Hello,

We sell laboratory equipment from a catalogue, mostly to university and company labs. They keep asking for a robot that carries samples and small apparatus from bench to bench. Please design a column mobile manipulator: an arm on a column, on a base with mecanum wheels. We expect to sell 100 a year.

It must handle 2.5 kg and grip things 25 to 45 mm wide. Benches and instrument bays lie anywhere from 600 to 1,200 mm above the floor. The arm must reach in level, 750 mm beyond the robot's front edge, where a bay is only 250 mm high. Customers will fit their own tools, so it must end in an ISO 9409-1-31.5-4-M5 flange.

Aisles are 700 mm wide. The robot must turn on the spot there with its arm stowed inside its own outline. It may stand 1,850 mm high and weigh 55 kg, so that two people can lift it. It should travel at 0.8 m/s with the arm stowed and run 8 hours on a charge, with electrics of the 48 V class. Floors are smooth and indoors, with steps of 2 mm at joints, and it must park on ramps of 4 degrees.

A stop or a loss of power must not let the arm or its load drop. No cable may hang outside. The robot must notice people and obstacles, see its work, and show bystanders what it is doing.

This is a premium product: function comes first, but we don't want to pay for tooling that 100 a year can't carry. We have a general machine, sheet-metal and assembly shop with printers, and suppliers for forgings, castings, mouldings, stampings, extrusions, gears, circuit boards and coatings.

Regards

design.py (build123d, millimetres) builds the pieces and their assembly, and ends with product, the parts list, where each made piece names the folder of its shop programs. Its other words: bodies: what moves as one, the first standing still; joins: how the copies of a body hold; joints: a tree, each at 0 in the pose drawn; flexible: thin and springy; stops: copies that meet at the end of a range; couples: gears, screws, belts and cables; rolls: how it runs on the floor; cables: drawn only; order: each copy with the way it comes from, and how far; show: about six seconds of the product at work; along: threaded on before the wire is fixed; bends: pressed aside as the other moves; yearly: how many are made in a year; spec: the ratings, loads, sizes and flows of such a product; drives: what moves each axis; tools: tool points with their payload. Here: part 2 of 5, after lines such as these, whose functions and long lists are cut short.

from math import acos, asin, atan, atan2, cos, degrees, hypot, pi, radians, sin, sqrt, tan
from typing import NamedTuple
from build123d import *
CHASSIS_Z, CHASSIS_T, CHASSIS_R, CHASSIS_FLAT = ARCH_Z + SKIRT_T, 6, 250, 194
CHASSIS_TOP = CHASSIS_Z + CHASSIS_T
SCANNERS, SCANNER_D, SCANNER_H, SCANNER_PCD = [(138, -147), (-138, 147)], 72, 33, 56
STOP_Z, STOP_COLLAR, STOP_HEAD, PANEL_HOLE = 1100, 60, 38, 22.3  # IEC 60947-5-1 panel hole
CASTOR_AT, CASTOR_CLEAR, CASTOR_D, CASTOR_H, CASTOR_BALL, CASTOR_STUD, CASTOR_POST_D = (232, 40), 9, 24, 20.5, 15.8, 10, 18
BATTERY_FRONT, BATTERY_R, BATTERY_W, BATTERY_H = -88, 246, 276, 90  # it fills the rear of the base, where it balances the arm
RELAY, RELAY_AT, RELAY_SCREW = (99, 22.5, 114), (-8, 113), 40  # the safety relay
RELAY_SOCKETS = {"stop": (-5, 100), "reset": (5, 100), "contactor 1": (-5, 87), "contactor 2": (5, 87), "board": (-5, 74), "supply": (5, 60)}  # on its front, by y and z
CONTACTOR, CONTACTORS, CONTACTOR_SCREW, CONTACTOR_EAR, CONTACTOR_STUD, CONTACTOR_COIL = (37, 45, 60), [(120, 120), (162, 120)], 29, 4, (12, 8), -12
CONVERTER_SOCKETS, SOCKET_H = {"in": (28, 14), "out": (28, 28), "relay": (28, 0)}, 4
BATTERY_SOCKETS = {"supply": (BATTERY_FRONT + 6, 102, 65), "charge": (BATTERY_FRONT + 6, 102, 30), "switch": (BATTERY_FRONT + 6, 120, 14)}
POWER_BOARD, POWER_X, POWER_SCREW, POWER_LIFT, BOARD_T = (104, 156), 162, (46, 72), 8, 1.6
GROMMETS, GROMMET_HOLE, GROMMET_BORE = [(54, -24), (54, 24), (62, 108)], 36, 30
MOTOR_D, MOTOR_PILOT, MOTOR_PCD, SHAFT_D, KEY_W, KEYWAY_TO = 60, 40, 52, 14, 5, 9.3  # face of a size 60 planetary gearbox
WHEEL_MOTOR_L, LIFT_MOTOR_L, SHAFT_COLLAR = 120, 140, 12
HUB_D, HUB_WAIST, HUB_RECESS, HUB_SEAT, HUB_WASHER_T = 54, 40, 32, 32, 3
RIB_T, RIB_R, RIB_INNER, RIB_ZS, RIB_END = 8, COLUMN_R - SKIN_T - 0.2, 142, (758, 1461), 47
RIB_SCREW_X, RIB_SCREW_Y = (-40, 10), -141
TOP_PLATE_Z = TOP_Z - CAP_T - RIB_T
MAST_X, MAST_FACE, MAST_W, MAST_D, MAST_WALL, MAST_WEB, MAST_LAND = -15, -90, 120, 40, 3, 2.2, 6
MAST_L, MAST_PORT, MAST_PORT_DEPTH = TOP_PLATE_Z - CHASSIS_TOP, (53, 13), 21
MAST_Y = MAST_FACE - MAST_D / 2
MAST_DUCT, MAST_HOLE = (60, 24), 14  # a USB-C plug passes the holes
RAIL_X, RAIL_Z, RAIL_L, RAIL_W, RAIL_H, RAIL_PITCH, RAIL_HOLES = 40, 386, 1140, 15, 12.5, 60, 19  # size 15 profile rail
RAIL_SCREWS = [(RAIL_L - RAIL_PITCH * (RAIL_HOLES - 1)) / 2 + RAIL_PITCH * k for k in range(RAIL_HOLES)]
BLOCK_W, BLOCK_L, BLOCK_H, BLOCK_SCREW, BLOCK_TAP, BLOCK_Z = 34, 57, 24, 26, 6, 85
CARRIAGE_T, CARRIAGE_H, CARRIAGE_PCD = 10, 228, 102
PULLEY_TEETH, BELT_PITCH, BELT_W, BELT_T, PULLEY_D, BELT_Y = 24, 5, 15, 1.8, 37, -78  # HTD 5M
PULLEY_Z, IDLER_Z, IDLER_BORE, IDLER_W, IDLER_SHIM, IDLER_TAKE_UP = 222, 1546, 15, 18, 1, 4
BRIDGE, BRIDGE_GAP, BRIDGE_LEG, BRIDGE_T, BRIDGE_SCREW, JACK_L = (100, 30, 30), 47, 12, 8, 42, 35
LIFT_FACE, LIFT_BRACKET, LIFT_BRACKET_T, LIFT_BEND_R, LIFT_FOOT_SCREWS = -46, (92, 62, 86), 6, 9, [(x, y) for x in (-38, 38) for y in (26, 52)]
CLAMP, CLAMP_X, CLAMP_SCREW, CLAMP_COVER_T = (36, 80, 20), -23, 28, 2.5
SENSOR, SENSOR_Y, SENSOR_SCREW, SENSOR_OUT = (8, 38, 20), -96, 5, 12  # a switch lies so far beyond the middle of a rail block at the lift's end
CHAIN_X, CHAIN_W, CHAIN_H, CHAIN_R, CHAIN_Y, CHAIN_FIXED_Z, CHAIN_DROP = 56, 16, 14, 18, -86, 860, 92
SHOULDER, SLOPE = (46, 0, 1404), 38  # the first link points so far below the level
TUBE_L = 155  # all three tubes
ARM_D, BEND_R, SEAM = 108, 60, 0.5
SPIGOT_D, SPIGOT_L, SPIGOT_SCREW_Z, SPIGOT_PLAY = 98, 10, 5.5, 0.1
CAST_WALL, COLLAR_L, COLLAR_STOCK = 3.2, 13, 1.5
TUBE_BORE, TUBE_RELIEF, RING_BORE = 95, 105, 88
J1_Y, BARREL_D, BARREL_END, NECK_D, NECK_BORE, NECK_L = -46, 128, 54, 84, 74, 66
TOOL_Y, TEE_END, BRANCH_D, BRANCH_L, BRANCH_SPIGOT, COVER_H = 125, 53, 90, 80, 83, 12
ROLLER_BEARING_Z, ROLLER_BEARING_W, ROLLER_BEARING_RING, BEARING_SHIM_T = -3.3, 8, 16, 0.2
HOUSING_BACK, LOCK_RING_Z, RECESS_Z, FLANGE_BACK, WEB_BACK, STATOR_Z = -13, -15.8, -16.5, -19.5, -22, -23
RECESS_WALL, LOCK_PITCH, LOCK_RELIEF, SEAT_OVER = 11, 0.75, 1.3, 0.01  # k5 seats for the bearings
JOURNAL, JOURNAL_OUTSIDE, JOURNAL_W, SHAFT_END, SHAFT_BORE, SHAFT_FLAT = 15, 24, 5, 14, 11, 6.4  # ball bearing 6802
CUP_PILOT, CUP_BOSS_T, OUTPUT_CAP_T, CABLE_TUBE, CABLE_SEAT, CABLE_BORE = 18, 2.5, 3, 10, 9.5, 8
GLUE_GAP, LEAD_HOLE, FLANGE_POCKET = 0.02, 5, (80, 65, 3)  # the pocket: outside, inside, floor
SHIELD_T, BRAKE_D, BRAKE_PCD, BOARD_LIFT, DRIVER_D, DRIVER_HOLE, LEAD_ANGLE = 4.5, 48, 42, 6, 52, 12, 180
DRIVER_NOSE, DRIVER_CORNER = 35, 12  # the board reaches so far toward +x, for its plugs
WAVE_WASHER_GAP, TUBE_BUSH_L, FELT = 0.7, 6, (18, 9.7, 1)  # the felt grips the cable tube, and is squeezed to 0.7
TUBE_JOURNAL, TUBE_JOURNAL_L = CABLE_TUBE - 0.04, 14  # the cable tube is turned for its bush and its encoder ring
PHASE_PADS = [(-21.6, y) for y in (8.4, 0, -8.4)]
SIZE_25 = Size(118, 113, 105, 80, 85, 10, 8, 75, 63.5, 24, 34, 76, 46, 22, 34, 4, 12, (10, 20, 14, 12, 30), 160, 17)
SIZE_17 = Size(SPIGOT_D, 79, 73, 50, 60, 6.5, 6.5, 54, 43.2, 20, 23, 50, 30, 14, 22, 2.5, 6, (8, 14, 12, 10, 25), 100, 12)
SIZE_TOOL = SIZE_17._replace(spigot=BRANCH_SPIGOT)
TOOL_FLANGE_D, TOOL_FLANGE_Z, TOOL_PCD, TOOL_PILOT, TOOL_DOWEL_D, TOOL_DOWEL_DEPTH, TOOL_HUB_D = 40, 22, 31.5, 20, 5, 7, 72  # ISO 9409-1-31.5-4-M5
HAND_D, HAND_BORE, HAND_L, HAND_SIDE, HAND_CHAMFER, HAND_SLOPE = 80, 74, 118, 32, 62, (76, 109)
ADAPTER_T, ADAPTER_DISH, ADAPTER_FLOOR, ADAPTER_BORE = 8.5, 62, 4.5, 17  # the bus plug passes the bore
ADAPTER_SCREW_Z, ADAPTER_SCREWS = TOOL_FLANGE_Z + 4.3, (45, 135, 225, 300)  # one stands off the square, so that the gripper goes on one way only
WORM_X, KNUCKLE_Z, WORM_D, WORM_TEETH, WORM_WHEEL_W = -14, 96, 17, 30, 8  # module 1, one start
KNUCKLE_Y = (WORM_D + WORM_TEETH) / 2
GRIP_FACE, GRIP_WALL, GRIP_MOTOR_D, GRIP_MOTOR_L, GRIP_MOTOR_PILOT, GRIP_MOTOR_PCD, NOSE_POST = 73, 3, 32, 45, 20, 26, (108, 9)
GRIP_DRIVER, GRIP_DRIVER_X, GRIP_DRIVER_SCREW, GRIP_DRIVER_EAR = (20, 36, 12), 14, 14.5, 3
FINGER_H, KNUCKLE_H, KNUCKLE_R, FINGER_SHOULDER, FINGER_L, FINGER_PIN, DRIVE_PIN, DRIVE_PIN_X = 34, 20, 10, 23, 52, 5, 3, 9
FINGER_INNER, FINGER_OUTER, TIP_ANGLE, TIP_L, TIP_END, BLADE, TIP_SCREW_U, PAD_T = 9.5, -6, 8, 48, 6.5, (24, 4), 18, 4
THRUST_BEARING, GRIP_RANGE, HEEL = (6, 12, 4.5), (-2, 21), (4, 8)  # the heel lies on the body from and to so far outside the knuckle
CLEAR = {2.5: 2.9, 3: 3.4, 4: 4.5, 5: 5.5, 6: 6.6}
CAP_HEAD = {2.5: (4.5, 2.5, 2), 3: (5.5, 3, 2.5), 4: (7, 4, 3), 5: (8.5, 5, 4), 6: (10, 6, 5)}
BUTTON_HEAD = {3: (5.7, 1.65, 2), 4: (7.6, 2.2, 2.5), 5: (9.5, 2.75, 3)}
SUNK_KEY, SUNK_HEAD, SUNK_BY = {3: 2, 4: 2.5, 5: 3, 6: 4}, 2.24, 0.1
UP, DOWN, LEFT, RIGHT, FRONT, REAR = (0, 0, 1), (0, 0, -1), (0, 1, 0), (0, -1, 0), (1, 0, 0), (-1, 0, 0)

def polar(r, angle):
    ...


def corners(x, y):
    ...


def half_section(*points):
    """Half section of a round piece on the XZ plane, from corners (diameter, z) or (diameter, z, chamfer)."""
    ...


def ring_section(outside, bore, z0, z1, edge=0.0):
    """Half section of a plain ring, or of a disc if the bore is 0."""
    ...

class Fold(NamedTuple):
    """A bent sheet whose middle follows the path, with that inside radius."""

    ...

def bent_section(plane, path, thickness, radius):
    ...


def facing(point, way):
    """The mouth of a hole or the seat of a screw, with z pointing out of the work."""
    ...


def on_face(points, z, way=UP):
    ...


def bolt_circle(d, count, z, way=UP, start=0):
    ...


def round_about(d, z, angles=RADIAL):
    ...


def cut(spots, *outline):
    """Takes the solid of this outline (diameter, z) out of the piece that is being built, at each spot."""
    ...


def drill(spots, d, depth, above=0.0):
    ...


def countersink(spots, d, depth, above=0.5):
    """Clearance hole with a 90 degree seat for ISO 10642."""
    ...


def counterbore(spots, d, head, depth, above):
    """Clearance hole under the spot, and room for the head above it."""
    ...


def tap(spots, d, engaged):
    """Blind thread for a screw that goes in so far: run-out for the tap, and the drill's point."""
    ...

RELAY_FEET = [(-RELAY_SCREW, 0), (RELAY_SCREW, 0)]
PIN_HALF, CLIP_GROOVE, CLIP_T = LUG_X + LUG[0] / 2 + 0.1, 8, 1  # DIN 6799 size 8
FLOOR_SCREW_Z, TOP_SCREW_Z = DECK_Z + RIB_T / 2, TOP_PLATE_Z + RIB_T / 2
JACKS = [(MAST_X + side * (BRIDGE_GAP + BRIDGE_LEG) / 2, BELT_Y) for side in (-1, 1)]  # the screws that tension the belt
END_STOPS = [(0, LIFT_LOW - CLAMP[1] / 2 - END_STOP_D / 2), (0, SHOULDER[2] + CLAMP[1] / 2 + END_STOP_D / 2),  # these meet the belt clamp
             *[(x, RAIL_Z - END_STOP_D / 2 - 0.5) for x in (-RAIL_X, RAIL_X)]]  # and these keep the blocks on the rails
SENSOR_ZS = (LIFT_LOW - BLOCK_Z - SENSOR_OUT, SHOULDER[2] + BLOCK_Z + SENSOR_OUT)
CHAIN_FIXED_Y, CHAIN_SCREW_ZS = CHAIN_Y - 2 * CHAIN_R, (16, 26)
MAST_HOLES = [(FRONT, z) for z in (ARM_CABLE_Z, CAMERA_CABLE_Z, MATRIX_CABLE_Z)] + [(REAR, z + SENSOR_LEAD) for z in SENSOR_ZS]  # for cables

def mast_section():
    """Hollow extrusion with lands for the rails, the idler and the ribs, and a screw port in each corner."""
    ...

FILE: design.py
def make_mast():
    """About its own middle line; z = 0 is its foot."""
    def front(x, z):
        return facing((x, MAST_D / 2, z - CHASSIS_TOP), LEFT)

    def side(way, y, z):
        return facing((way[0] * MAST_W / 2, y - MAST_Y, z - CHASSIS_TOP), way)

    with BuildPart() as mast:
        extrude(mast_section(), MAST_L, dir=UP)
        drill(on_face(corners(*MAST_PORT), 0, DOWN) + on_face(corners(*MAST_PORT), MAST_L), 6, MAST_PORT_DEPTH)
        drill([front(x, RAIL_Z + z) for x in (-RAIL_X, RAIL_X) for z in RAIL_SCREWS], 4, MAST_LAND + 1)
        drill([front(x, z) for x, z in END_STOPS] + [front(x, IDLER_Z) for x in (-BRIDGE_SCREW, BRIDGE_SCREW)], 6, MAST_LAND + 1)
        drill([facing((x - MAST_X, -MAST_D / 2, z - CHASSIS_TOP), RIGHT) for x in RIB_SCREW_X for z in (FLOOR_SCREW_Z, *RIB_ZS)], 4, MAST_LAND)
        drill([side(REAR, MAST_Y, z + dz) for z in SENSOR_ZS for dz in (-SENSOR_SCREW, SENSOR_SCREW)], 3, MAST_WALL + 1)
        drill([side(FRONT, MAST_Y, CHAIN_FIXED_Z + z) for z in CHAIN_SCREW_ZS], 3, MAST_WALL + 1)
        drill([side(way, MAST_Y, z) for way, z in MAST_HOLES], MAST_HOLE, MAST_WALL + 1)
    return mast.part


BLOCK_MIDDLES = [(MAST_X - SHOULDER[0] + x, z) for x, z in corners(RAIL_X, BLOCK_Z)]
BLOCK_FEET = [(x + dx, z + dz) for x, z in BLOCK_MIDDLES for dx, dz in corners(BLOCK_SCREW / 2, BLOCK_SCREW / 2)]
CLAMP_FEET = [(MAST_X - SHOULDER[0] - 5, side * CLAMP_SCREW) for side in (-1, 1)]
CARRIAGE_SPOTS, CARRIAGE_BORE = bolt_circle(CARRIAGE_PCD, 6, CARRIAGE_T, start=30), SIZE_25.spline + 0.04
CHAIN_FEET = [(CHAIN_X - SHOULDER[0], z - CHAIN_DROP) for z in CHAIN_SCREW_ZS]


def make_carriage_plate():
    """About the shoulder's axis: x forward, y up; z = 0 is the face that the shoulder joint stands on."""
    rear = MAST_X - SHOULDER[0] - RAIL_X - BLOCK_W / 2 - 3
    with BuildPart() as plate:
        with BuildSketch() as outline:
            top = CARRIAGE_H / 2
            Polygon((rear, -top), (22, -top), (60, -40), (60, 40), (22, top), (rear, top), align=None)
            fillet(outline.vertices(), 8)
            Circle(CARRIAGE_BORE / 2, mode=Mode.SUBTRACT)
            with Locations((rear + 24, 0)):
                RectangleRounded(24, 96, 10, mode=Mode.SUBTRACT)
            with Locations((MAST_X - SHOULDER[0], -78), (MAST_X - SHOULDER[0], 78)):
                RectangleRounded(36, 52, 10, mode=Mode.SUBTRACT)
        extrude(amount=CARRIAGE_T)
        countersink(CARRIAGE_SPOTS, 5, CARRIAGE_T)
        countersink(on_face(BLOCK_FEET, 0, DOWN), 4, CARRIAGE_T)
        countersink(on_face(CLAMP_FEET, 0, DOWN), 5, CARRIAGE_T)
        drill(on_face(CHAIN_FEET, CARRIAGE_T), 3, CARRIAGE_T)
    return plate.part


BELT_SLOT_X, BELT_SLOT_W, BELT_SLOT_DEPTH = MAST_X - CLAMP_X - PULLEY_D / 2 - BELT_T / 2, 2, BELT_W + 1
CLAMP_TEETH, CLAMP_TOOTH_D = [(BELT_SLOT_X + 1.5, BELT_PITCH * (k + 0.5)) for k in range(-8, 8)], 3.2
CLAMP_COVER_FEET = [(4 + x, y) for x, y in corners(7, 16)]


def make_belt_clamp():
    """Both ends of the open belt are pushed edgewise into its toothed slot, eight teeth each, and shut in by the cover. Only then is it screwed to the carriage."""
    width, length, height = CLAMP
    with BuildPart() as clamp:
        Box(width, length, height, align=(Align.CENTER, Align.CENTER, Align.MIN))
        with BuildSketch(Plane.XY.offset(height)):
            with Locations((BELT_SLOT_X, 0)):
                Rectangle(BELT_SLOT_W, length)
            with Locations(*CLAMP_TEETH):
                Circle(CLAMP_TOOTH_D / 2)
        extrude(amount=-BELT_SLOT_DEPTH, mode=Mode.SUBTRACT)
        tap(on_face([(x + SHOULDER[0] - CLAMP_X, y) for x, y in CLAMP_FEET], 0, DOWN), 5, 10)
        tap(on_face(CLAMP_COVER_FEET, height), 3, 8 + SUNK_BY - CLAMP_COVER_T)
    return clamp.part


def make_belt_clamp_cover():
    with BuildPart() as cover:
        with BuildSketch():
            RectangleRounded(CLAMP[0], CLAMP[1] - 2, 2)
        extrude(amount=CLAMP_COVER_T)
        countersink(on_face(CLAMP_COVER_FEET, CLAMP_COVER_T), 3, CLAMP_COVER_T)
    return cover.part


BRACKET_FOLD = Fold(Plane.YZ, [(LIFT_BRACKET_T / 2, LIFT_BRACKET[2]), (LIFT_BRACKET_T / 2, LIFT_BRACKET_T / 2), (LIFT_BRACKET[1], LIFT_BRACKET_T / 2)], LIFT_BRACKET_T, LIFT_BEND_R)


def make_lift_bracket():
    """An angle that holds the lift's motor; the origin lies under the outer corner."""
    t = LIFT_BRACKET_T
    with BuildPart() as bracket:
        extrude(bent_section(*BRACKET_FOLD), LIFT_BRACKET[0] / 2, both=True)
        face = facing((0, 0, PULLEY_Z - CHASSIS_TOP), RIGHT)
        drill([face], MOTOR_PILOT + 0.2, t)
        drill([face * spot for spot in bolt_circle(MOTOR_PCD, 4, 0, start=45)] + on_face(LIFT_FOOT_SCREWS, t), CLEAR[5], t)
    return bracket.part


BELT_OFF = BELT_Y - MAST_FACE  # from the mast's face to the belt's middle
JACK_DEPTH = JACK_L + SUNK_BY - (TOP_PLATE_Z + RIB_T - IDLER_Z - BRIDGE[1] / 2)
BRIDGE_SPOTS = on_face([(-BRIDGE_SCREW, 0), (BRIDGE_SCREW, 0)], BRIDGE_T)


def make_idler_bridge():
    """Straddles the idler. It hangs from the top plate on two jack screws, which tension the belt; two more screws hold it to the mast. y points up, and z = 0 is the mast's face."""
    width, height, depth = BRIDGE
    with BuildPart() as bridge:
        Box(width, height, BRIDGE_T, align=(Align.CENTER, Align.CENTER, Align.MIN))
        Box(BRIDGE_GAP + 2 * BRIDGE_LEG, height, depth, align=(Align.CENTER, Align.CENTER, Align.MIN))
        Box(BRIDGE_GAP, height, depth - BRIDGE_T, align=(Align.CENTER, Align.CENTER, Align.MIN), mode=Mode.SUBTRACT)
        with BuildSketch():
            with Locations((-BRIDGE_SCREW, 0), (BRIDGE_SCREW, 0)):
                SlotCenterToCenter(2 * IDLER_TAKE_UP, CLEAR[6], rotation=90)
        extrude(amount=BRIDGE_T, mode=Mode.SUBTRACT)
        drill(on_face([(0, 0)], depth), IDLER_BORE, BRIDGE_T)
        tap([facing((x - MAST_X, height / 2, BELT_OFF), LEFT) for x, _ in JACKS], 5, JACK_DEPTH + IDLER_TAKE_UP)
    return bridge.part


def make_idler_axle():
    """A screw draws its head, the idler's inner ring and a shim against the bridge; z = 0 is the mast's face."""
    journal, shoulder, end = IDLER_BORE - 0.02, BELT_OFF - IDLER_W / 2, BRIDGE[2] - 0.5
    with BuildPart() as axle:
        revolve(half_section((0, 1), (17.5, 1, 0.3), (17.5, shoulder), (journal, shoulder), (journal, end, 0.5), (0, end)), Axis.Z)
        tap([facing((0, 0, end), UP)], 5, 11)
    return axle.part


# ======== Links of the arm
def sunk_for(spigot):
    """Thread and length of the four radial screws that hold a link on a spigot."""
    return (3, 8) if spigot == BRANCH_SPIGOT else (4, 10)


def socket(place, outside, bore):
    """Bores the end of a link for a spigot. The place lies in the seam, with z pointing out of the link."""
    cut([place], (0, 0), (bore + 1.3, 0), (bore, -0.65), (bore, -SPIGOT_L), (0, -SPIGOT_L))
    countersink([place * spot for spot in round_about(outside, -SPIGOT_SCREW_Z)], sunk_for(bore)[0], (outside - bore) / 2 + 0.5, above=6)


BEND_ENDS = [facing((-BEND_R, 0, 0), REAR), facing((0, BEND_R, 0), LEFT)]
BEND_AXIS = Axis((-BEND_R, BEND_R, 0), UP)


def bend_sweep(d):
    with BuildPart() as sweep_:
        with BuildSketch(Plane((-BEND_R, 0, 0), x_dir=RIGHT, z_dir=FRONT)):
            Circle(d / 2)
        revolve(axis=BEND_AXIS, revolution_arc=90)
    return sweep_.part


def bend_room():
    """The bend's cored inside: wide in the middle, with a collar at each end."""
    with BuildPart() as room:
        add(bend_sweep(ARM_D - 2 * CAST_WALL))
        collar = SPIGOT_D - 2 * COLLAR_STOCK
        cut(BEND_ENDS, (collar, 1), (ARM_D + 4, 1), (ARM_D + 4, -COLLAR_L), (collar + 4, -COLLAR_L), (collar, -COLLAR_L + 1.5))
    return room.part


def make_bend():
    """Cast quarter bend. Its two axes cross in the origin; the ends face -x and +y."""
    outside, room = bend_sweep(ARM_D), bend_room()
    with BuildPart() as bend:
        add(outside)
        add(room, mode=Mode.SUBTRACT)
        drill(BEND_ENDS, ARM_D + 4, SEAM / 2, above=1)
        for end in BEND_ENDS:
            socket(end, ARM_D, SPIGOT_D)
    return bend.part


def make_link_tube():
    """From seam to seam along z, bored out between its sockets."""
    def end(z, way):
        return [(ARM_D, z + way * SEAM / 2, 0.3), (SPIGOT_D, z + way * SEAM / 2, 0.4), (SPIGOT_D, z + way * SPIGOT_L),
                (TUBE_BORE, z + way * SPIGOT_L), (TUBE_BORE, z + way * (SPIGOT_L + 3)), (TUBE_RELIEF, z + way * (SPIGOT_L + 3))]

    with BuildPart() as tube:
        revolve(half_section(*end(0, 1), *reversed(end(TUBE_L, -1))), Axis.Z)
        countersink(round_about(ARM_D, SPIGOT_SCREW_Z) + round_about(ARM_D, TUBE_L - SPIGOT_SCREW_Z), 4, (ARM_D - SPIGOT_D) / 2 + 0.5)
    return tube.part


def make_link_ring():
    """A double spigot that joins a tube and a bend."""
    with BuildPart() as ring:
        revolve(ring_section(SPIGOT_D - SPIGOT_PLAY, RING_BORE, -SPIGOT_L, SPIGOT_L, 0.5), Axis.Z)
        drill(round_about(SPIGOT_D, -SPIGOT_SCREW_Z) + round_about(SPIGOT_D, SPIGOT_SCREW_Z), 4, 6)
    return ring.part


def make_end_cover(outside, spigot):
    """Closes the far end of a tee, over the joint's board."""
    with BuildPart() as cover:
        revolve(half_section((0, COVER_H), (outside, COVER_H, 4), (outside, 0, 0.3), (spigot - SPIGOT_PLAY, 0),
                             (spigot - SPIGOT_PLAY, 0.5 - SPIGOT_L, 0.5), (spigot - 10, 0.5 - SPIGOT_L, 0.5), (spigot - 10, COVER_H - 4.5), (spigot - 15, COVER_H - 2), (0, COVER_H - 2)), Axis.Z)
        drill(round_about(spigot, -SPIGOT_SCREW_Z), 4, 6)
    return cover.part


class Tee(NamedTuple):
    """A barrel along y, from near to far, with a socket at each end, and a branch along +x."""

    outside: float
    spigot: float
    near: float
    far: float
    branch: list  # its outline (diameter, x)
    bore: float
    blend: float

    length = property(lambda t: t.branch[-1][1])
    ends = property(lambda t: [facing((0, t.near, 0), RIGHT), facing((0, t.far, 0), LEFT)])


NECK_SPIGOT = SPIGOT_D - SPIGOT_PLAY
WRIST_TEE = Tee(ARM_D, SPIGOT_D, BEND_R - TOOL_Y, TEE_END, [(BRANCH_D, 0), (BRANCH_D, BRANCH_L - SEAM / 2)], BRANCH_SPIGOT - 2.5, 4)
SHOULDER_TEE = Tee(BARREL_D, SIZE_25.spigot, J1_Y, BARREL_END, [(NECK_D, 0), (NECK_D, NECK_L - 1.5), (NECK_SPIGOT, NECK_L), (NECK_SPIGOT, NECK_L + SPIGOT_L - 0.5),
                                                                (NECK_SPIGOT - 1, NECK_L + SPIGOT_L)], NECK_BORE, 3)
BRANCH_PLACE, NECK_PLACE = facing((BRANCH_L, 0, 0), FRONT), facing((NECK_L, 0, 0), FRONT)


def tee_body(t):
    with BuildPart() as body:
        revolve(ring_section(t.outside, 0, t.near + SEAM / 2, t.far).rotate(Axis.X, -90), Axis.Y)
        revolve(half_section((0, 0), *t.branch, (0, t.length)).rotate(Axis.Y, 90), Axis.X)
        fillet(body.edges().filter_by(GeomType.BSPLINE), t.blend)
    return body.part


def tee_room(t):
    """The cored inside of a tee: wide in the middle, with a collar at each end of the barrel."""
    collar, wide = t.spigot - 2 * COLLAR_STOCK, t.outside - 2 * CAST_WALL
    with BuildPart() as room:
        revolve(half_section((0, t.near), (collar, t.near), (collar, t.near + COLLAR_L - 1.5), (wide, t.near + COLLAR_L + 2), (wide, t.far - COLLAR_L - 2),
                             (collar, t.far - COLLAR_L + 1.5), (collar, t.far), (0, t.far)).rotate(Axis.X, -90), Axis.Y)
        revolve(ring_section(t.bore, 0, 0, t.length).rotate(Axis.Y, 90), Axis.X)
    return room.part


def make_tee(t):
    outside, room = tee_body(t), tee_room(t)
    with BuildPart() as tee:
        add(outside)
        add(room, mode=Mode.SUBTRACT)
        for end in t.ends:
            socket(end, t.outside, t.spigot)
    return tee.part


def make_wrist_tee():
    """Turns on the wrist's pitch joint, and holds the tool's roll joint in its branch."""
    body = make_tee(WRIST_TEE)
    with BuildPart() as tee:
        add(body)
        socket(BRANCH_PLACE, BRANCH_D, BRANCH_SPIGOT)
    return tee.part


def make_shoulder():
    """Holds the first joint in its barrel; the first tube slides over the spigot on its neck."""
    body = make_tee(SHOULDER_TEE)
    with BuildPart() as shoulder:
        add(body)
        tap([NECK_PLACE * spot for spot in round_about(SPIGOT_D, SPIGOT_SCREW_Z)], 4, 5.2)
    return shoulder.part


# ======== Joint module: the pieces that are made
ROLLER_BEARING_BACK = ROLLER_BEARING_Z - ROLLER_BEARING_W
PILOT_FRONT = ROLLER_BEARING_BACK - BEARING_SHIM_T
HOUSING_FRONT = -0.3


def spigot_threads(s, z):
    d, length = sunk_for(s.spigot)
    tap(round_about(s.spigot, z), d, length + SUNK_BY - (5 if d == 4 else 3.5))


def make_bearing_housing(s):
    """Holds the crossed-roller bearing's outer ring, which is bonded, and the seal; its spigot carries the link."""
    seat, seal, spigot = s.bore + ROLLER_BEARING_RING + GLUE_GAP, s.bore + ROLLER_BEARING_RING - 4, s.spigot - SPIGOT_PLAY
    with BuildPart() as housing:
        revolve(half_section((seal, HOUSING_FRONT, 0.3), (spigot, HOUSING_FRONT, 0.3), (spigot, -SPIGOT_L, 0.4), (s.flange, -SPIGOT_L),
                             (s.flange, HOUSING_BACK, 0.3), (seat, HOUSING_BACK, 0.4), (seat, ROLLER_BEARING_Z), (seal, ROLLER_BEARING_Z)), Axis.Z)
        spigot_threads(s, -SPIGOT_SCREW_Z)
        tap(bolt_circle(s.flange_pcd, s.screws, HOUSING_BACK, DOWN), s.screw, s.lengths[2] + FLANGE_BACK - HOUSING_BACK)
    return housing.part


def lock_thread(s):
    """Diameter of the fine thread behind the bearing's seat."""
    return s.bore - 2


def spline_spots(s, z):
    """The screws of the circular spline. The shoulder has none at the rear, where the lift's belt runs past."""
    return [spot for k, spot in enumerate(bolt_circle(s.spline_pcd, s.screws, z)) if s is not SIZE_25 or k != s.screws / 2]


def make_output_flange(s):
    """Turns in the crossed-roller bearing, and carries the circular spline and the next link."""
    outside = {SIZE_TOOL: TOOL_HUB_D}.get(s, s.spigot - SPIGOT_PLAY)
    thread, relief, seat = lock_thread(s), ROLLER_BEARING_BACK + 0.2, s.bore + SEAT_OVER
    with BuildPart() as flange:
        revolve(half_section((s.teeth + 1.2, s.spline_z, 0.3), (s.spline, s.spline_z), (s.spline, SPIGOT_L, 0.4), (outside, SPIGOT_L, 0.4), (outside, -HOUSING_FRONT, 0.3),
                             (s.bore + 7, -HOUSING_FRONT), (s.bore + 7, ROLLER_BEARING_Z, 0.3), (seat, ROLLER_BEARING_Z), (seat, relief, 0.4), (thread - 1.2, relief),
                             (thread - 1.2, relief - LOCK_RELIEF), (thread, relief - LOCK_RELIEF), (thread, LOCK_RING_Z, 0.4), (s.teeth + 1.2, LOCK_RING_Z, 0.5)), Axis.Z)
        tap(spline_spots(s, s.spline_z), s.screw, s.lengths[1] - s.spline_t - OUTPUT_CAP_T)
        if s is SIZE_17:
            revolve(ring_section(*FLANGE_POCKET, SPIGOT_L), Axis.Z, mode=Mode.SUBTRACT)
        if s is SIZE_25:
            drill(bolt_circle(CARRIAGE_PCD, 6, SPIGOT_L, start=30), 5, SPIGOT_L)
        elif s is not SIZE_TOOL:
            spigot_threads(s, SPIGOT_SCREW_Z)
    return flange.part


def make_lock_ring(s):
    """Clamps the bearing's inner ring; a pin key turns it."""
    with BuildPart() as ring:
        revolve(half_section((lock_thread(s), LOCK_RING_Z), (s.bore + 7, LOCK_RING_Z, 0.3), (s.bore + 7, ROLLER_BEARING_BACK, 0.3), (lock_thread(s), ROLLER_BEARING_BACK)), Axis.Z)
        drill(bolt_circle(s.bore + 2.5, 4, LOCK_RING_Z, DOWN), 2, ROLLER_BEARING_BACK - LOCK_RING_Z)
    return ring.part


def make_motor_housing(s):
    """Its nose holds the flexspline, its pilot clamps the bearing's outer ring through a shim, and its barrel holds the stator. The rotor's front bearing floats in it, on a wave washer."""
    pilot, washer = s.bore + ROLLER_BEARING_RING - 0.03, WEB_BACK + JOURNAL_W + WAVE_WASHER_GAP
    with BuildPart() as housing:
        revolve(half_section((JOURNAL + 1, s.nose_z + 1.5), (CUP_PILOT - 0.03, s.nose_z + 1.5, 0.3), (CUP_PILOT - 0.03, s.nose_z), (s.nose, s.nose_z, 0.3),
                             (s.nose, PILOT_FRONT), (pilot, PILOT_FRONT, 0.3), (pilot, HOUSING_BACK), (s.flange, HOUSING_BACK, 0.3),
                             (s.flange, FLANGE_BACK, 0.3), (s.barrel, FLANGE_BACK), (s.barrel, s.barrel_end, 0.3), (s.stator, s.barrel_end, 0.4),
                             (s.stator, STATOR_Z), (s.stator - 4, STATOR_Z), (s.stator - 4, WEB_BACK), (JOURNAL_OUTSIDE, WEB_BACK, 0.3),
                             (JOURNAL_OUTSIDE, washer), (JOURNAL + 1, washer)), Axis.Z)
        revolve(ring_section(s.bore + RECESS_WALL, s.nose, RECESS_Z, PILOT_FRONT), Axis.Z, mode=Mode.SUBTRACT)
        tap(bolt_circle(s.cup_pcd, s.screws, s.nose_z), s.screw, s.lengths[0] - CUP_BOSS_T)
        drill(bolt_circle(s.flange_pcd, s.screws, HOUSING_BACK), CLEAR[s.screw], HOUSING_BACK - FLANGE_BACK)
        tap(bolt_circle(s.barrel_pcd, 4, s.barrel_end, DOWN, 30), s.screw, s.lengths[3] - SHIELD_T)
    return housing.part


def make_end_shield(s):
    """Closes the motor, and holds the brake and the board. The rear bearing is bonded in against a shoulder, and takes the wave generator's thrust."""
    boss, seat = s.rear_bearing + JOURNAL_W, JOURNAL_OUTSIDE + GLUE_GAP
    with BuildPart() as shield:
        revolve(half_section((seat, boss, 0.3), (28, boss, 0.3), (28, s.barrel_end + 1), (s.stator - 0.03, s.barrel_end + 1, 0.3), (s.stator - 0.03, s.barrel_end),
                             (s.barrel, s.barrel_end, 0.3), (s.barrel, s.shield_back, 0.3), (21, s.shield_back), (21, s.rear_bearing), (seat, s.rear_bearing)), Axis.Z)
        drill(bolt_circle(s.barrel_pcd, 4, s.shield_back, DOWN, 30), CLEAR[s.screw], SHIELD_T + 2)
        drill(bolt_circle(BRAKE_PCD, 3, s.shield_back, DOWN), 2.5, SHIELD_T + 1)
        drill(bolt_circle(2 * s.lead_r, 1, s.shield_back, DOWN, LEAD_ANGLE), LEAD_HOLE, SHIELD_T + 1)  # the motor's leads
    return shield.part


def shaft_flats(s):
    """From and to along z: the flats that drive the wave generator and the brake's disc."""
    return (s.spline_z - 0.5, s.spline_front - 1.5), (s.brake_back - 2.5, s.shield_back - 1)


def make_rotor_shaft(s):
    (generator, front), (back, _) = shaft_flats(s)
    end, seat, collar = SHAFT_END - 0.03, JOURNAL + SEAT_OVER, STATOR_Z - 3
    with BuildPart() as shaft:
        revolve(half_section((SHAFT_BORE, front, 0.3), (end, front, 0.3), (end, generator), (JOURNAL - 0.4, generator), (JOURNAL - 0.4, WEB_BACK + JOURNAL_W + 1.5),
                             (seat, WEB_BACK + JOURNAL_W + 0.5), (seat, WEB_BACK), (17.5, WEB_BACK), (17.5, collar + 1.5), (s.drum + 2, collar + 1.5), (s.drum + 2, collar),
                             (s.drum - 0.05, collar), (s.drum - 0.05, s.stator_back + 3, 0.3), (17.5, s.stator_back + 3), (17.5, s.rear_bearing + JOURNAL_W),
                             (seat, s.rear_bearing + JOURNAL_W), (seat, s.rear_bearing - 0.8, 0.3), (end, s.rear_bearing - 0.8), (end, back, 0.3), (SHAFT_BORE, back, 0.3)), Axis.Z)
        for z0, z1 in shaft_flats(s):
            with Locations((SHAFT_FLAT, 0, z0)):
                Box(2, SHAFT_END, z1 - z0, align=(Align.MIN, Align.CENTER, Align.MIN), mode=Mode.SUBTRACT)
    return shaft.part


def make_output_cap(s):
    """Closes the grease room, with a felt ring against the rotor's end; it clamps the circular spline and carries the cable tube."""
    z, pilot = s.spline_front, s.teeth + 2.97
    with BuildPart() as cap:
        revolve(half_section((CABLE_SEAT, z - 0.8), (pilot, z - 0.8, 0.3), (pilot, z), (s.spline - 0.4, z, 0.3), (s.spline - 0.4, z + OUTPUT_CAP_T, 0.3),
                             (16, z + OUTPUT_CAP_T), (16, z + 5, 0.3), (CABLE_SEAT, z + 5, 0.3)), Axis.Z)
        drill(spline_spots(s, z + OUTPUT_CAP_T), CLEAR[s.screw], OUTPUT_CAP_T + 1)
    return cap.part


def make_tool_flange():
    """The last joint's output cap: ISO 9409-1-31.5-4-M5, with its 40 h8 register and centring bore. Threads and dowel hole are blind."""
    s, register = SIZE_TOOL, TOOL_FLANGE_D - 0.02
    z, pilot = s.spline_front, s.teeth + 2.97
    with BuildPart() as flange:
        revolve(half_section((CABLE_SEAT, z - 0.8), (pilot, z - 0.8, 0.3), (pilot, z), (s.spline - 0.4, z, 0.3), (s.spline - 0.4, z + OUTPUT_CAP_T, 0.3), (register, z + OUTPUT_CAP_T),
                             (register, TOOL_FLANGE_Z, 0.5), (TOOL_PILOT, TOOL_FLANGE_Z, 0.4), (TOOL_PILOT, z + 5), (CABLE_SEAT, z + 5, 0.3)), Axis.Z)
        drill(spline_spots(s, z + OUTPUT_CAP_T), CLEAR[s.screw], OUTPUT_CAP_T + 1)
        tap(bolt_circle(TOOL_PCD, 4, TOOL_FLANGE_Z, start=45), 5, 10 + SUNK_BY - ADAPTER_FLOOR)
        cut(bolt_circle(TOOL_PCD, 1, TOOL_FLANGE_Z, start=90), (0, 0), (TOOL_DOWEL_D + 0.01, 0), (TOOL_DOWEL_D + 0.01, -TOOL_DOWEL_DEPTH), (4.8, -TOOL_DOWEL_DEPTH),
            (4.8, -TOOL_DOWEL_DEPTH - 0.6), (0, -TOOL_DOWEL_DEPTH - 1.5))
    return flange.part


def tube_ends(s):
    return s.board_z - BOARD_T - 1, s.spline_front + 5


def make_cable_tube(s):
    """Turns with the output: it guards the cable, and takes the output's encoder ring back to the board. Its turned rear end runs in a bush in the rotor shaft."""
    (rear, front), shoulder, seat = tube_ends(s), s.spline_front - 0.8, CABLE_SEAT - 0.03
    with BuildPart() as tube:
        revolve(half_section((CABLE_BORE, rear, 0.3), (TUBE_JOURNAL, rear, 0.3), (TUBE_JOURNAL, rear + TUBE_JOURNAL_L), (CABLE_TUBE, rear + TUBE_JOURNAL_L),
                             (CABLE_TUBE, shoulder), (seat, shoulder), (seat, front, 0.2), (CABLE_BORE, front, 0.3)), Axis.Z)
    return tube.part


def make_driver_board():
    """The bare board; its underside, with the two encoder chips, faces the brake."""
    with BuildPart() as board:
        with BuildSketch():
            Circle(DRIVER_D / 2)
            with BuildSketch() as nose:
                Rectangle(DRIVER_NOSE, DRIVER_D, align=(Align.MIN, Align.CENTER))
                fillet(nose.vertices().group_by(Axis.X)[-1], DRIVER_CORNER)
            Circle(DRIVER_HOLE / 2, mode=Mode.SUBTRACT)
            with PolarLocations(BRAKE_PCD / 2, 3):
                Circle(1.35, mode=Mode.SUBTRACT)
            with Locations(*PHASE_PADS):
                Circle(0.6, mode=Mode.SUBTRACT)
        extrude(amount=BOARD_T)
    return board.part


def make_power_board():
    with BuildPart() as board:
        with BuildSketch():
            RectangleRounded(*POWER_BOARD, 4)
            with Locations(*corners(*POWER_SCREW)):
                Circle(1.6, mode=Mode.SUBTRACT)
        extrude(amount=BOARD_T)
    return board.part


# ======== Gripper
KNUCKLE_GAP, FORK_W, WORM_FROM, WORM_TO, WORM_END = KNUCKLE_H + 0.4, WORM_WHEEL_W + 0.1, 86, 106, 113
WORM_SHOULDER = WORM_END - THRUST_BEARING[2]
KNUCKLE_HOLE, KNUCKLE_DEPTH, KNUCKLE_SINK, SLOT_CORNER, FORK_END = FINGER_PIN - 0.02, 37.5, 8, 5.2, WORM_TEETH / 2 + 3
WORM_BORES = {GRIP_MOTOR_PILOT: NOSE_POST[0] + 0.3, THRUST_BEARING[1] + GLUE_GAP: WORM_END, 7: WORM_END + 1}  # each diameter goes up to this z
RELEASE_HOLE, RELEASE_SLOT = 5, 1.5  # through the nose, a screwdriver turns the worm and opens the fingers without power
STOP_FACE, STOP_FACE_Y = (KNUCKLE_GAP, 40, 5.2), 36  # the slot's floor is milled flat here, for the fingers' heels
HAND_POCKET, HAND_POCKET_D, HAND_POCKET_DEPTH = (14, 0), 22, 9
GRIP_DRIVER_FEET = [(GRIP_DRIVER_X, side * GRIP_DRIVER_SCREW) for side in (-1, 1)]
GRIP_MOTOR_FEET = [(WORM_X, side * GRIP_MOTOR_PCD / 2) for side in (-1, 1)]
KNUCKLE_SPOTS = [facing((WORM_X - 15, side * KNUCKLE_Y, KNUCKLE_Z), REAR) for side in (-1, 1)]
TIP_PLACE = Pos(FINGER_L, FINGER_INNER, 0) * Rot(0, 0, TIP_ANGLE)  # x runs along the gripping face


def hand_plan():
    """The body's outline from above (y, z): it narrows to the knuckles, and again to the nose."""
    half = [(HAND_D / 2 + 1, 0), (HAND_D / 2 + 1, HAND_CHAMFER - 2), (HAND_SIDE, HAND_SLOPE[0]), (HAND_SIDE, KNUCKLE_Z + 2), (HAND_SIDE - 21, HAND_L)]
    with BuildSketch() as plan:
        Polygon(*half, *[(-y, z) for y, z in reversed(half)], align=None)
        fillet(plan.vertices().filter_by_position(Axis.Y, HAND_SLOPE[0], HAND_SLOPE[0]), 12)
    return plan.sketch


def hand_slope():
    """What the sloping top takes off, from the side (x, z)."""
    (start, middle), r = HAND_SLOPE, HAND_D / 2
    return [(r, start), (r, start + (middle - start) * 1.5), (-r / 2, start + (middle - start) * 1.5)]


def make_gripper_body():
    (post_z, post_y), slot_z = NOSE_POST, GRIP_FACE + GRIP_WALL
    with BuildPart() as body:
        revolve(half_section((HAND_BORE, SEAM / 2, 0.4), (HAND_D, SEAM / 2, 0.3), (HAND_D, HAND_L), (0, HAND_L), (0, GRIP_FACE), (HAND_BORE - 11, GRIP_FACE),
                             (HAND_BORE - 11, GRIP_FACE - 4), (HAND_BORE - 1, HAND_CHAMFER - 5), (HAND_BORE - 1, TOOL_FLANGE_Z + ADAPTER_T),
                             (HAND_BORE, TOOL_FLANGE_Z + ADAPTER_T)), Axis.Z)
        with BuildSketch(Plane.YZ):
            add(hand_plan())
        extrude(amount=HAND_D, both=True, mode=Mode.INTERSECT)
        with BuildSketch(Plane.XZ):
            Polygon(*hand_slope(), align=None)
        extrude(amount=HAND_D, both=True, mode=Mode.SUBTRACT)
        for y, reach, length in ((post_y, -2 * post_y, post_z - slot_z), (post_y, HAND_D, HAND_L), (-post_y, -HAND_D, HAND_L)):  # the knuckles' slot leaves a post in the nose
            with BuildSketch(Plane.XZ.offset(-y)):
                with Locations((WORM_X, slot_z)):
                    RectangleRounded(KNUCKLE_GAP, length, SLOT_CORNER, align=(Align.CENTER, Align.MIN))
            extrude(amount=-reach, mode=Mode.SUBTRACT)
        with BuildSketch(Plane.XY.offset(slot_z)):
            with Locations((WORM_X, -STOP_FACE_Y), (WORM_X, STOP_FACE_Y)):
                RectangleRounded(*STOP_FACE)
        extrude(amount=SLOT_CORNER, mode=Mode.SUBTRACT)
        drill(on_face([(WORM_X, 0)], HAND_L), RELEASE_HOLE, HAND_L - WORM_END)
        tap(on_face(GRIP_DRIVER_FEET, GRIP_FACE, DOWN), 3, 8 - GRIP_DRIVER_EAR)
        for d, z in WORM_BORES.items():
            drill(on_face([(WORM_X, 0)], GRIP_FACE, DOWN), d, z - GRIP_FACE)
        drill(on_face(GRIP_MOTOR_FEET, GRIP_FACE, DOWN), CLEAR[3], GRIP_WALL)
        drill(on_face([HAND_POCKET], GRIP_FACE, DOWN), HAND_POCKET_D, HAND_POCKET_DEPTH)
        cut(KNUCKLE_SPOTS, (0, 8), (KNUCKLE_SINK, 8), (KNUCKLE_SINK, 0), (KNUCKLE_HOLE, 0), (KNUCKLE_HOLE, -KNUCKLE_DEPTH), (4.8, -KNUCKLE_DEPTH), (4.8, -KNUCKLE_DEPTH - 0.6), (0, -KNUCKLE_DEPTH - 1.5))
        countersink(round_about(HAND_D, ADAPTER_SCREW_Z, ADAPTER_SCREWS), 3, (HAND_D - HAND_BORE) / 2 + 0.5)
    return body.part

def make_gripper_adapter():
    """Stays on the tool flange; the gripper slides over it and is changed by four screws and one plug. It is dished for the motor."""
    front, floor = TOOL_FLANGE_Z + ADAPTER_T, TOOL_FLANGE_Z + ADAPTER_FLOOR
    with BuildPart() as adapter:
        revolve(half_section((ADAPTER_BORE, TOOL_FLANGE_Z - 3), (TOOL_PILOT - 0.03, TOOL_FLANGE_Z - 3, 0.4), (TOOL_PILOT - 0.03, TOOL_FLANGE_Z), (HAND_BORE - SPIGOT_PLAY, TOOL_FLANGE_Z, 0.3),
                             (HAND_BORE - SPIGOT_PLAY, front, 0.3), (ADAPTER_DISH, front, 0.3), (ADAPTER_DISH, floor), (ADAPTER_BORE, floor, 1)), Axis.Z)
        countersink(bolt_circle(TOOL_PCD, 4, floor, start=45), 5, ADAPTER_FLOOR)
        drill(bolt_circle(TOOL_PCD, 1, floor, start=90), TOOL_DOWEL_D - 0.02, ADAPTER_FLOOR)
        tap(round_about(HAND_BORE, ADAPTER_SCREW_Z, ADAPTER_SCREWS), 3, (HAND_BORE - ADAPTER_DISH) / 2)
    return adapter.part


WORM_LEAD, WORM_BACKLASH, WORM_HELIX, WORM_THROAT = pi, 0.15, degrees(atan(1 / WORM_D)), 0.7
WORM_HUB, WORM_HUB_D, WORM_BORE, WORM_SET_Z = GRIP_FACE + GRIP_WALL + 0.5, 14, 6, 80


def make_worm():
    """Module 1, one start, right-handed; its lead angle of 3.4 degrees holds the grip without power. Gripping pushes it forward, on to the thrust bearing, and opening back, on to the shim."""
    root, tip, flank = WORM_D / 2 - 1.25, WORM_D / 2 + 1, tan(radians(20))
    with BuildPart() as turn:
        with BuildLine() as path:
            Helix(WORM_LEAD, WORM_LEAD, WORM_D / 2)
        with BuildSketch(Plane.XZ):
            Polygon(*[(r, side * (WORM_LEAD / 4 + (r - WORM_D / 2) * flank)) for r, side in ((root, -1), (tip + 0.3, -1), (tip + 0.3, 1), (root, 1))], align=None)
        sweep(path=path.line, is_frenet=True)
    with BuildPart() as worm:
        revolve(half_section((0, WORM_END - 0.2), (5.99, WORM_END - 0.2, 0.3), (5.99, WORM_SHOULDER), (9.2, WORM_SHOULDER), (9.2, WORM_TO), (2 * tip, WORM_TO), (2 * tip, WORM_FROM + 3),
                             (WORM_HUB_D, WORM_FROM + 3), (WORM_HUB_D, WORM_HUB, 0.3), (WORM_BORE, WORM_HUB),
                             (WORM_BORE, WORM_FROM - 2), (0, WORM_FROM - 0.9)), Axis.Z)
        for k in range(-3, 4):
            add(Pos(0, 0, KNUCKLE_Z + WORM_LEAD * k) * turn.part, mode=Mode.SUBTRACT)
        drill([facing((0, WORM_HUB_D / 2, WORM_SET_Z), LEFT)], 3, WORM_HUB_D / 2 - 2)
        with Locations((0, 0, WORM_END - 0.2)):
            Box(WORM_D, RELEASE_SLOT, RELEASE_SLOT, align=(Align.CENTER, Align.CENTER, Align.MAX), mode=Mode.SUBTRACT)
    return worm.part


def make_worm_wheel():
    """Module 1, slanted at the worm's lead angle, and throated: toward both faces the teeth rise round the worm, and bear on it along a line."""
    r, base = WORM_TEETH / 2, WORM_TEETH / 2 * cos(radians(20))

    def flank(radius, rise):
        pressure = acos(min(base / radius, 1))
        return degrees((pi / 2 - WORM_BACKLASH + 2 * rise * tan(radians(20))) / WORM_TEETH + tan(radians(20)) - radians(20) - tan(pressure) + pressure)

    twist, pitch = degrees(WORM_WHEEL_W * tan(radians(WORM_HELIX)) / r), 360 / WORM_TEETH
    with BuildPart() as wheel:
        for end in (-1, 0, 1):
            rise = WORM_THROAT * abs(end)
            root, tip = r - 1.25 + rise, r + 1 + rise
            with BuildSketch(Plane.XY.offset(end * WORM_WHEEL_W / 2)):
                with BuildLine():
                    for k in range(WORM_TEETH):
                        a = pitch * (k + 0.25) + end * twist / 2
                        for side in (-1, 1):
                            Spline(*[polar(x, a + side * flank(x, rise)) for x in (root, root + 0.65, tip - 0.8, tip)])
                        Line(polar(tip, a - flank(tip, rise)), polar(tip, a + flank(tip, rise)))
                        Line(polar(root, a + flank(root, rise)), polar(root, a + pitch - flank(root, rise)))
                make_face()
        loft()
        drill(on_face([(0, 0)], WORM_WHEEL_W / 2), FINGER_PIN + 0.03, WORM_WHEEL_W)
        drill(on_face([(DRIVE_PIN_X, 0)], WORM_WHEEL_W / 2), DRIVE_PIN, WORM_WHEEL_W)
    return wheel.part


def tip_point(u, v):
    p = (TIP_PLACE * Pos(u, v, 0)).position
    return p.X, p.Y


def finger_plan():
    """The finger from above, about its knuckle: it ends in a blade along the gripping face. Wide open, its heel lies flat on the floor of the body's slot."""
    heel = [Vector(GRIP_FACE + GRIP_WALL - KNUCKLE_Z, -out).rotate(Axis.Z, GRIP_RANGE[1]) for out in HEEL]
    with BuildSketch() as plan:
        with BuildLine():
            knuckle = CenterArc((0, 0), KNUCKLE_R, 90, 60)
            Polyline(knuckle @ 1, *heel, (0, -KNUCKLE_R), (FINGER_L, FINGER_OUTER), (FINGER_L, FINGER_INNER - BLADE[1] / cos(radians(TIP_ANGLE))),
                     tip_point(BLADE[0], -BLADE[1]), tip_point(BLADE[0], 0), (FINGER_L, FINGER_INNER), (0, KNUCKLE_R))
        make_face()
        fillet(plan.vertices().sort_by_distance(tip_point(0, -BLADE[1]))[0], 4.2)
    return plan.sketch


def make_finger():
    with BuildPart() as finger:
        extrude(finger_plan(), KNUCKLE_H / 2, both=True)
        with BuildSketch():
            add(finger_plan())
            with Locations((FINGER_SHOULDER, 0)):
                Rectangle(FINGER_L - FINGER_SHOULDER, FINGER_H, align=(Align.MIN, Align.CENTER), mode=Mode.INTERSECT)
        extrude(amount=FINGER_H / 2, both=True)
        with Locations((FORK_END, 0, 0)):  # the fork for the worm wheel
            Box(FINGER_L, FINGER_H, FORK_W, align=(Align.MAX, Align.CENTER, Align.CENTER), mode=Mode.SUBTRACT)
        drill(on_face([(0, 0)], KNUCKLE_H / 2), FINGER_PIN + 0.03, KNUCKLE_H)
        drill(on_face([(DRIVE_PIN_X, 0)], KNUCKLE_H / 2), DRIVE_PIN - 0.02, KNUCKLE_H)
        countersink([TIP_SCREW], 3, BLADE[1])
    return finger.part


TIP_SCREW = TIP_PLACE * facing((TIP_SCREW_U, 0, 0), LEFT)


def make_finger_tip():
    """Lies over the finger's blade."""
    root = FINGER_L + 0.2
    with BuildPart() as tip:
        with BuildSketch():
            Polygon((root, FINGER_OUTER + 1), (root + 1, FINGER_OUTER + 0.3), tip_point(TIP_L, -TIP_END), tip_point(TIP_L, 0), tip_point(0.2 / cos(radians(TIP_ANGLE)), 0), align=None)
        extrude(amount=FINGER_H / 2, both=True)
        fillet(tip.edges().filter_by(lambda e: e.center().X > root + 2 and (TIP_PLACE.inverse() * Pos(e.center())).position.Y < -1), 3)
        with BuildSketch(Plane(TIP_PLACE)):
            Polygon((-5, -BLADE[1] - 8), (3, -BLADE[1]), (BLADE[0] + 0.3, -BLADE[1]), (BLADE[0] + 0.3, 1), (-5, 1), align=None)
        extrude(amount=KNUCKLE_H / 2 + 0.2, both=True, mode=Mode.SUBTRACT)
        drill([TIP_SCREW * Pos(0, 0, -BLADE[1])], 4, 5.5)  # heat-set insert M3
    return tip.part


def make_finger_pad():
    """The tip's screw comes out through its hole."""
    with BuildPart() as pad:
        with BuildSketch():
            RectangleRounded(TIP_L - 4, FINGER_H - 2, 3)
            with Locations((TIP_SCREW_U - TIP_L / 2, 0)):
                Circle(3.6, mode=Mode.SUBTRACT)
        extrude(amount=PAD_T)
    return pad.part


# ======== Bought parts, drawn to their catalogue sizes
def hex_socket(key, z, depth):
    with BuildSketch(Plane.XY.offset(z)) as hexagon:
        RegularPolygon(key / 2, 6, major_radius=False)
    extrude(hexagon.sketch, -depth, mode=Mode.SUBTRACT)


def make_cap_screw(d, length):
    head, height, key = CAP_HEAD[d]
    with BuildPart() as screw:
        revolve(half_section((0, -length), (d, -length, 0.1 * d), (d, 0), (head, 0), (head, height), (0, height)), Axis.Z)
        hex_socket(key, height, 0.55 * height)
    return screw.part


def make_sunk_screw(d, length):
    head = SUNK_HEAD * d
    with BuildPart() as screw:
        revolve(half_section((0, -length), (d, -length, 0.1 * d), (d, (d - head) / 2), (head, 0), (0, 0)), Axis.Z)
        hex_socket(SUNK_KEY[d], 0, 0.4 * d)
    return screw.part


def make_button_screw(d, length):
    head, height, key = BUTTON_HEAD[d]
    with BuildPart() as screw:
        revolve(half_section((0, -length), (d, -length, 0.1 * d), (d, 0), (head, 0), (head, 0.15 * height), (0.8 * head, 0.65 * height), (1.25 * key, height), (0, height)), Axis.Z)
        hex_socket(key, height, 0.6 * height)
    return screw.part


def make_set_screw(d, length):
    with BuildPart() as screw:
        revolve(half_section((0, -length), (d, -length, 0.12 * d), (d, 0), (0, 0)), Axis.Z)
        hex_socket(d / 2, 0, d / 2)
    return screw.part


def make_ring(outside, bore, z0, z1, edge=0.0):
    """Washers, spacers, dowels, inserts, and the rings of bearings, motors and encoders."""
    with BuildPart() as ring:
        revolve(ring_section(outside, bore, z0, z1, edge), Axis.Z)
    return ring.part


def make_e_clip():
    with BuildPart() as clip:
        with BuildSketch():
            Circle(8)
            Circle(CLIP_GROOVE / 2, mode=Mode.SUBTRACT)
            Polygon((0, -3.2), (9, -4.5), (9, 4.5), (0, 3.2), align=None, mode=Mode.SUBTRACT)
        extrude(amount=CLIP_T)
    return clip.part


def make_flanged_bush(bore, outside, flange, length):
    """z = 0 is the face that its flange lies on."""
    with BuildPart() as bush:
        revolve(half_section((bore + 0.04, 1 - length), (outside + 0.04, 1 - length, 0.4), (outside + 0.04, 0), (flange, 0), (flange, 1), (bore + 0.04, 1)), Axis.Z)
    return bush.part


def make_buffer(d, height):
    """Rubber buffer or rubber-sleeved stop pin, with an M6 stud."""
    with BuildPart() as buffer:
        revolve(half_section((0, -6), (6, -6, 0.6), (6, 0), (d, 0), (d, height, 1), (0, height)), Axis.Z)
    return buffer.part


def make_castor():
    """Hangs from z = 0. The small balls behind the large one are not drawn."""
    lip = 4 - CASTOR_H
    with BuildPart() as castor:
        revolve(half_section((0, CASTOR_STUD), (6, CASTOR_STUD, 0.6), (6, 0), (CASTOR_D, 0, 0.5), (CASTOR_D, lip, 3), (0, lip)), Axis.Z)
        with Locations((0, 0, CASTOR_BALL / 2 - CASTOR_H)):
            Sphere(CASTOR_BALL / 2 + 0.04, mode=Mode.SUBTRACT)
    return castor.part


def make_castor_ball():
    with BuildPart() as ball:
        Sphere(CASTOR_BALL / 2)
    return ball.part


def make_grommet():
    bore, lip, wall = GROMMET_BORE, GROMMET_HOLE + 5, CHASSIS_T
    with BuildPart() as grommet:
        revolve(half_section((bore, -2, 0.5), (lip, -2, 0.5), (lip, 0), (GROMMET_HOLE, 0), (GROMMET_HOLE, wall), (lip, wall), (lip, wall + 2, 0.5), (bore, wall + 2, 0.5)), Axis.Z)
    return grommet.part


def make_push_grommet(length):
    """A rubber sleeve with one collar, laid round its cable and pushed into the hole from outside. Its slit is not drawn."""
    sleeve, collar, end = MAST_HOLE + 0.1, MAST_HOLE + 3, -length
    with BuildPart() as grommet:
        revolve(half_section((8.5, end, 0.5), (sleeve, end, 0.5), (sleeve, 0), (collar, 0), (collar, 2, 0.5), (8.5, 2, 0.5)), Axis.Z)
    return grommet.part


MOTOR_THREADS, MOTOR_SOCKET = bolt_circle(MOTOR_PCD, 4, 0, start=45), 8
WHEEL_SHAFT_L, LIFT_SHAFT_L = SHAFT_COLLAR + HUB_SEAT - 1, SHAFT_COLLAR + 29


def make_gear_motor(length):
    """Planetary gearbox in front; flat outrunner motor, brake, encoder and driver in the square case; the socket faces +x."""
    with BuildPart() as motor:
        revolve(half_section((17.1, 3), (MOTOR_PILOT, 3, 0.5), (MOTOR_PILOT, 0), (MOTOR_D, 0, 0.8), (MOTOR_D, -48), (0, -48), (0, -20.1), (17.1, -20.1)), Axis.Z)
        with BuildSketch(Plane.XY.offset(-48)):
            RectangleRounded(MOTOR_D, MOTOR_D, 9)
        extrude(amount=48 - length)
        with Locations(facing((MOTOR_D / 2, 0, 16 - length), FRONT)):
            Cylinder(8, 2 * MOTOR_SOCKET)
        drill(MOTOR_THREADS, 5, 10)
    return motor.part


def make_motor_shaft(length):
    """With its key; DIN 6885."""
    with BuildPart() as shaft:
        revolve(half_section((0, -20), (17, -20), (17, SHAFT_COLLAR), (SHAFT_D - 0.02, SHAFT_COLLAR), (SHAFT_D - 0.02, length, 0.6), (0, length)), Axis.Z)
        with BuildSketch(Plane.YZ):
            with Locations((0, (SHAFT_COLLAR + length) / 2)):
                SlotOverall(22, KEY_W - 0.02, rotation=90)
        extrude(amount=SHAFT_D / 2 + 2)
        drill([Pos(0, 0, length)], 5, 13)
    return shaft.part


def make_battery():
    """A pack whose back follows the rear apron; it lies about the column's axis."""
    with BuildPart() as pack:
        with BuildSketch() as plan:
            Circle(BATTERY_R)
            with Locations((BATTERY_FRONT, 0)):
                Rectangle(BATTERY_R, BATTERY_W, align=(Align.MAX, Align.CENTER), mode=Mode.INTERSECT)
            fillet(plan.vertices(), 8)
        extrude(amount=BATTERY_H)
        chamfer(pack.edges().group_by(Axis.Z)[-1], 2)
        with Locations(*BATTERY_SOCKETS.values()):
            Box(12, 16, 10, align=(Align.MAX, Align.CENTER, Align.CENTER))
    return pack.part


def make_case(size, feet, sockets):
    """A finned box with its sockets on top: the computer or the converter."""
    with BuildPart() as case:
        Box(*size, align=(Align.CENTER, Align.CENTER, Align.MIN))
        fillet(case.edges().filter_by(Axis.Z), 5)
        with Locations((18, 0, size[2])):
            with GridLocations(1, 8, 1, size[1] // 8 - 2):
                Box(size[0], 4, 14, align=(Align.MAX, Align.CENTER, Align.CENTER), mode=Mode.SUBTRACT)
        with Locations(*[(x, y, size[2]) for x, y in sockets.values()]):
            Box(13, 8, 2 * SOCKET_H)
        drill(on_face(corners(*feet), 0, DOWN), 4, 8)
    return case.part


RELAY_THREADS = on_face(RELAY_FEET, 0, DOWN)


def make_safety_relay():
    with BuildPart() as relay:
        Box(*RELAY, align=(Align.CENTER, Align.CENTER, Align.MIN))
        with Locations(*[(RELAY[0] / 2, y, z) for y, z in RELAY_SOCKETS.values()]):
            Box(2 * SOCKET_H, 9, 10)
        drill(RELAY_THREADS, 4, 8)
    return relay.part


def make_contactor():
    """Two studs for the supply, and a socket for the coil and the mirror contact."""
    stud_y, stud_h = CONTACTOR_STUD
    with BuildPart() as contactor:
        Box(*CONTACTOR, align=(Align.CENTER, Align.CENTER, Align.MIN))
        with BuildSketch():
            SlotCenterToCenter(2 * CONTACTOR_SCREW, 12, rotation=90)
        extrude(amount=CONTACTOR_EAR)
        with Locations((0, -stud_y, CONTACTOR[2]), (0, stud_y, CONTACTOR[2])):
            Cylinder(5, 2 * stud_h)
        with Locations((CONTACTOR_COIL, 0, CONTACTOR[2])):
            Box(8, 13, 2 * SOCKET_H)
        drill(on_face([(0, -CONTACTOR_SCREW), (0, CONTACTOR_SCREW)], CONTACTOR_EAR), CLEAR[4], CONTACTOR_EAR)
    return contactor.part


SCANNER_THREADS = bolt_circle(SCANNER_PCD, 3, 0, DOWN)


def make_scanner():
    with BuildPart() as scanner:
        revolve(half_section((0, -9), (12, -9), (12, 0), (SCANNER_D, 0), (SCANNER_D, 9), (SCANNER_D - 1, 9), (SCANNER_D - 2, SCANNER_H - 4), (SCANNER_D - 1, SCANNER_H - 4),
                             (SCANNER_D - 1, SCANNER_H, 1.5), (0, SCANNER_H)), Axis.Z)
        drill(SCANNER_THREADS, 3, 7)
    return scanner.part


PANEL_THREAD = [{"male": True, "d": 22, "pitch": 1, "from": [0, 0, 0], "to": [0, 0, -16]}]


def make_panel_part(*head, depth):
    """A device for a 22 mm panel hole; z = 0 is the face that it lies on."""
    with BuildPart() as device:
        revolve(half_section((0, -depth), (20, -depth, 1), (20, -16), (22, -16), (22, 0), *head), Axis.Z)
    return device.part


def make_stop_button():
    return make_panel_part((28, 0), (28, 10), (24, 10), (24, 15), (STOP_HEAD, 16), (STOP_HEAD, 21), (STOP_HEAD - 10, 24), (0, 25), depth=45)


def make_power_switch():
    return make_panel_part((27, 0), (27, 3), (24, 3), (24, 11, 1.5), (0, 11), depth=40)


def make_push_button():
    return make_panel_part((27, 0), (27, 3, 1), (20, 3), (20, 2), (0, 2), depth=40)


def make_charge_socket():
    return make_panel_part((28, 0), (28, 4, 1), (16, 4), (16, -8), (0, -8), depth=30)


def make_panel_nut():
    with BuildPart() as nut:
        with BuildSketch():
            RegularPolygon(13.5, 6, major_radius=False)
            Circle(11, mode=Mode.SUBTRACT)
        extrude(amount=-5)
    return nut.part


RAIL_SEAT = 7.2
BLOCK_THREADS = on_face(corners(BLOCK_SCREW / 2, BLOCK_SCREW / 2), BLOCK_H)


def rail_section(play):
    half = [(RAIL_W / 2, -play), (RAIL_W / 2, 5), (RAIL_W / 2 - 2, 6.5), (RAIL_W / 2 - 2, 8.5), (RAIL_W / 2, 10), (RAIL_W / 2, RAIL_H + play)]
    half = [(x + play, z) for x, z in half]
    with BuildSketch(Plane.XZ) as section:
        Polygon(*half, *[(-x, z) for x, z in reversed(half)], align=None)
    return section.sketch


def make_rail():
    with BuildPart() as rail:
        extrude(rail_section(0), RAIL_L, dir=LEFT)
        counterbore(on_face([(0, y) for y in RAIL_SCREWS], RAIL_SEAT), 4, 7.5, RAIL_SEAT, RAIL_H)
    return rail.part


def make_rail_block():
    with BuildPart() as block:
        with Locations((0, 0, 4.5)):
            Box(BLOCK_W, BLOCK_L - 16, BLOCK_H - 4.5, align=(Align.CENTER, Align.CENTER, Align.MIN))
            Box(BLOCK_W - 1, BLOCK_L, BLOCK_H - 5.5, align=(Align.CENTER, Align.CENTER, Align.MIN))  # wipers
        extrude(rail_section(0.03), BLOCK_L, both=True, mode=Mode.SUBTRACT)
        drill(BLOCK_THREADS, 4, BLOCK_TAP)
    return block.part


def toothed_wheel(bore):
    """HTD 5M, between two flanges; z = 0 is the belt's middle."""
    with BuildPart() as wheel:
        with BuildSketch():
            Circle(PULLEY_D / 2)
            with PolarLocations(PULLEY_D / 2 - 0.6, PULLEY_TEETH):
                Circle(1.6, mode=Mode.SUBTRACT)
        extrude(amount=BELT_W / 2 + 0.5, both=True)
        with Locations((0, 0, BELT_W / 2 + 1), (0, 0, -BELT_W / 2 - 1)):
            Cylinder(PULLEY_D / 2 + 3, 1)
        Cylinder(bore / 2, 2 * BELT_W, mode=Mode.SUBTRACT)
    return wheel.part


PULLEY_HUB_Z = BELT_Y - LIFT_FACE + SHAFT_COLLAR
PULLEY_SET = facing((0, 15, PULLEY_HUB_Z + 5), LEFT)
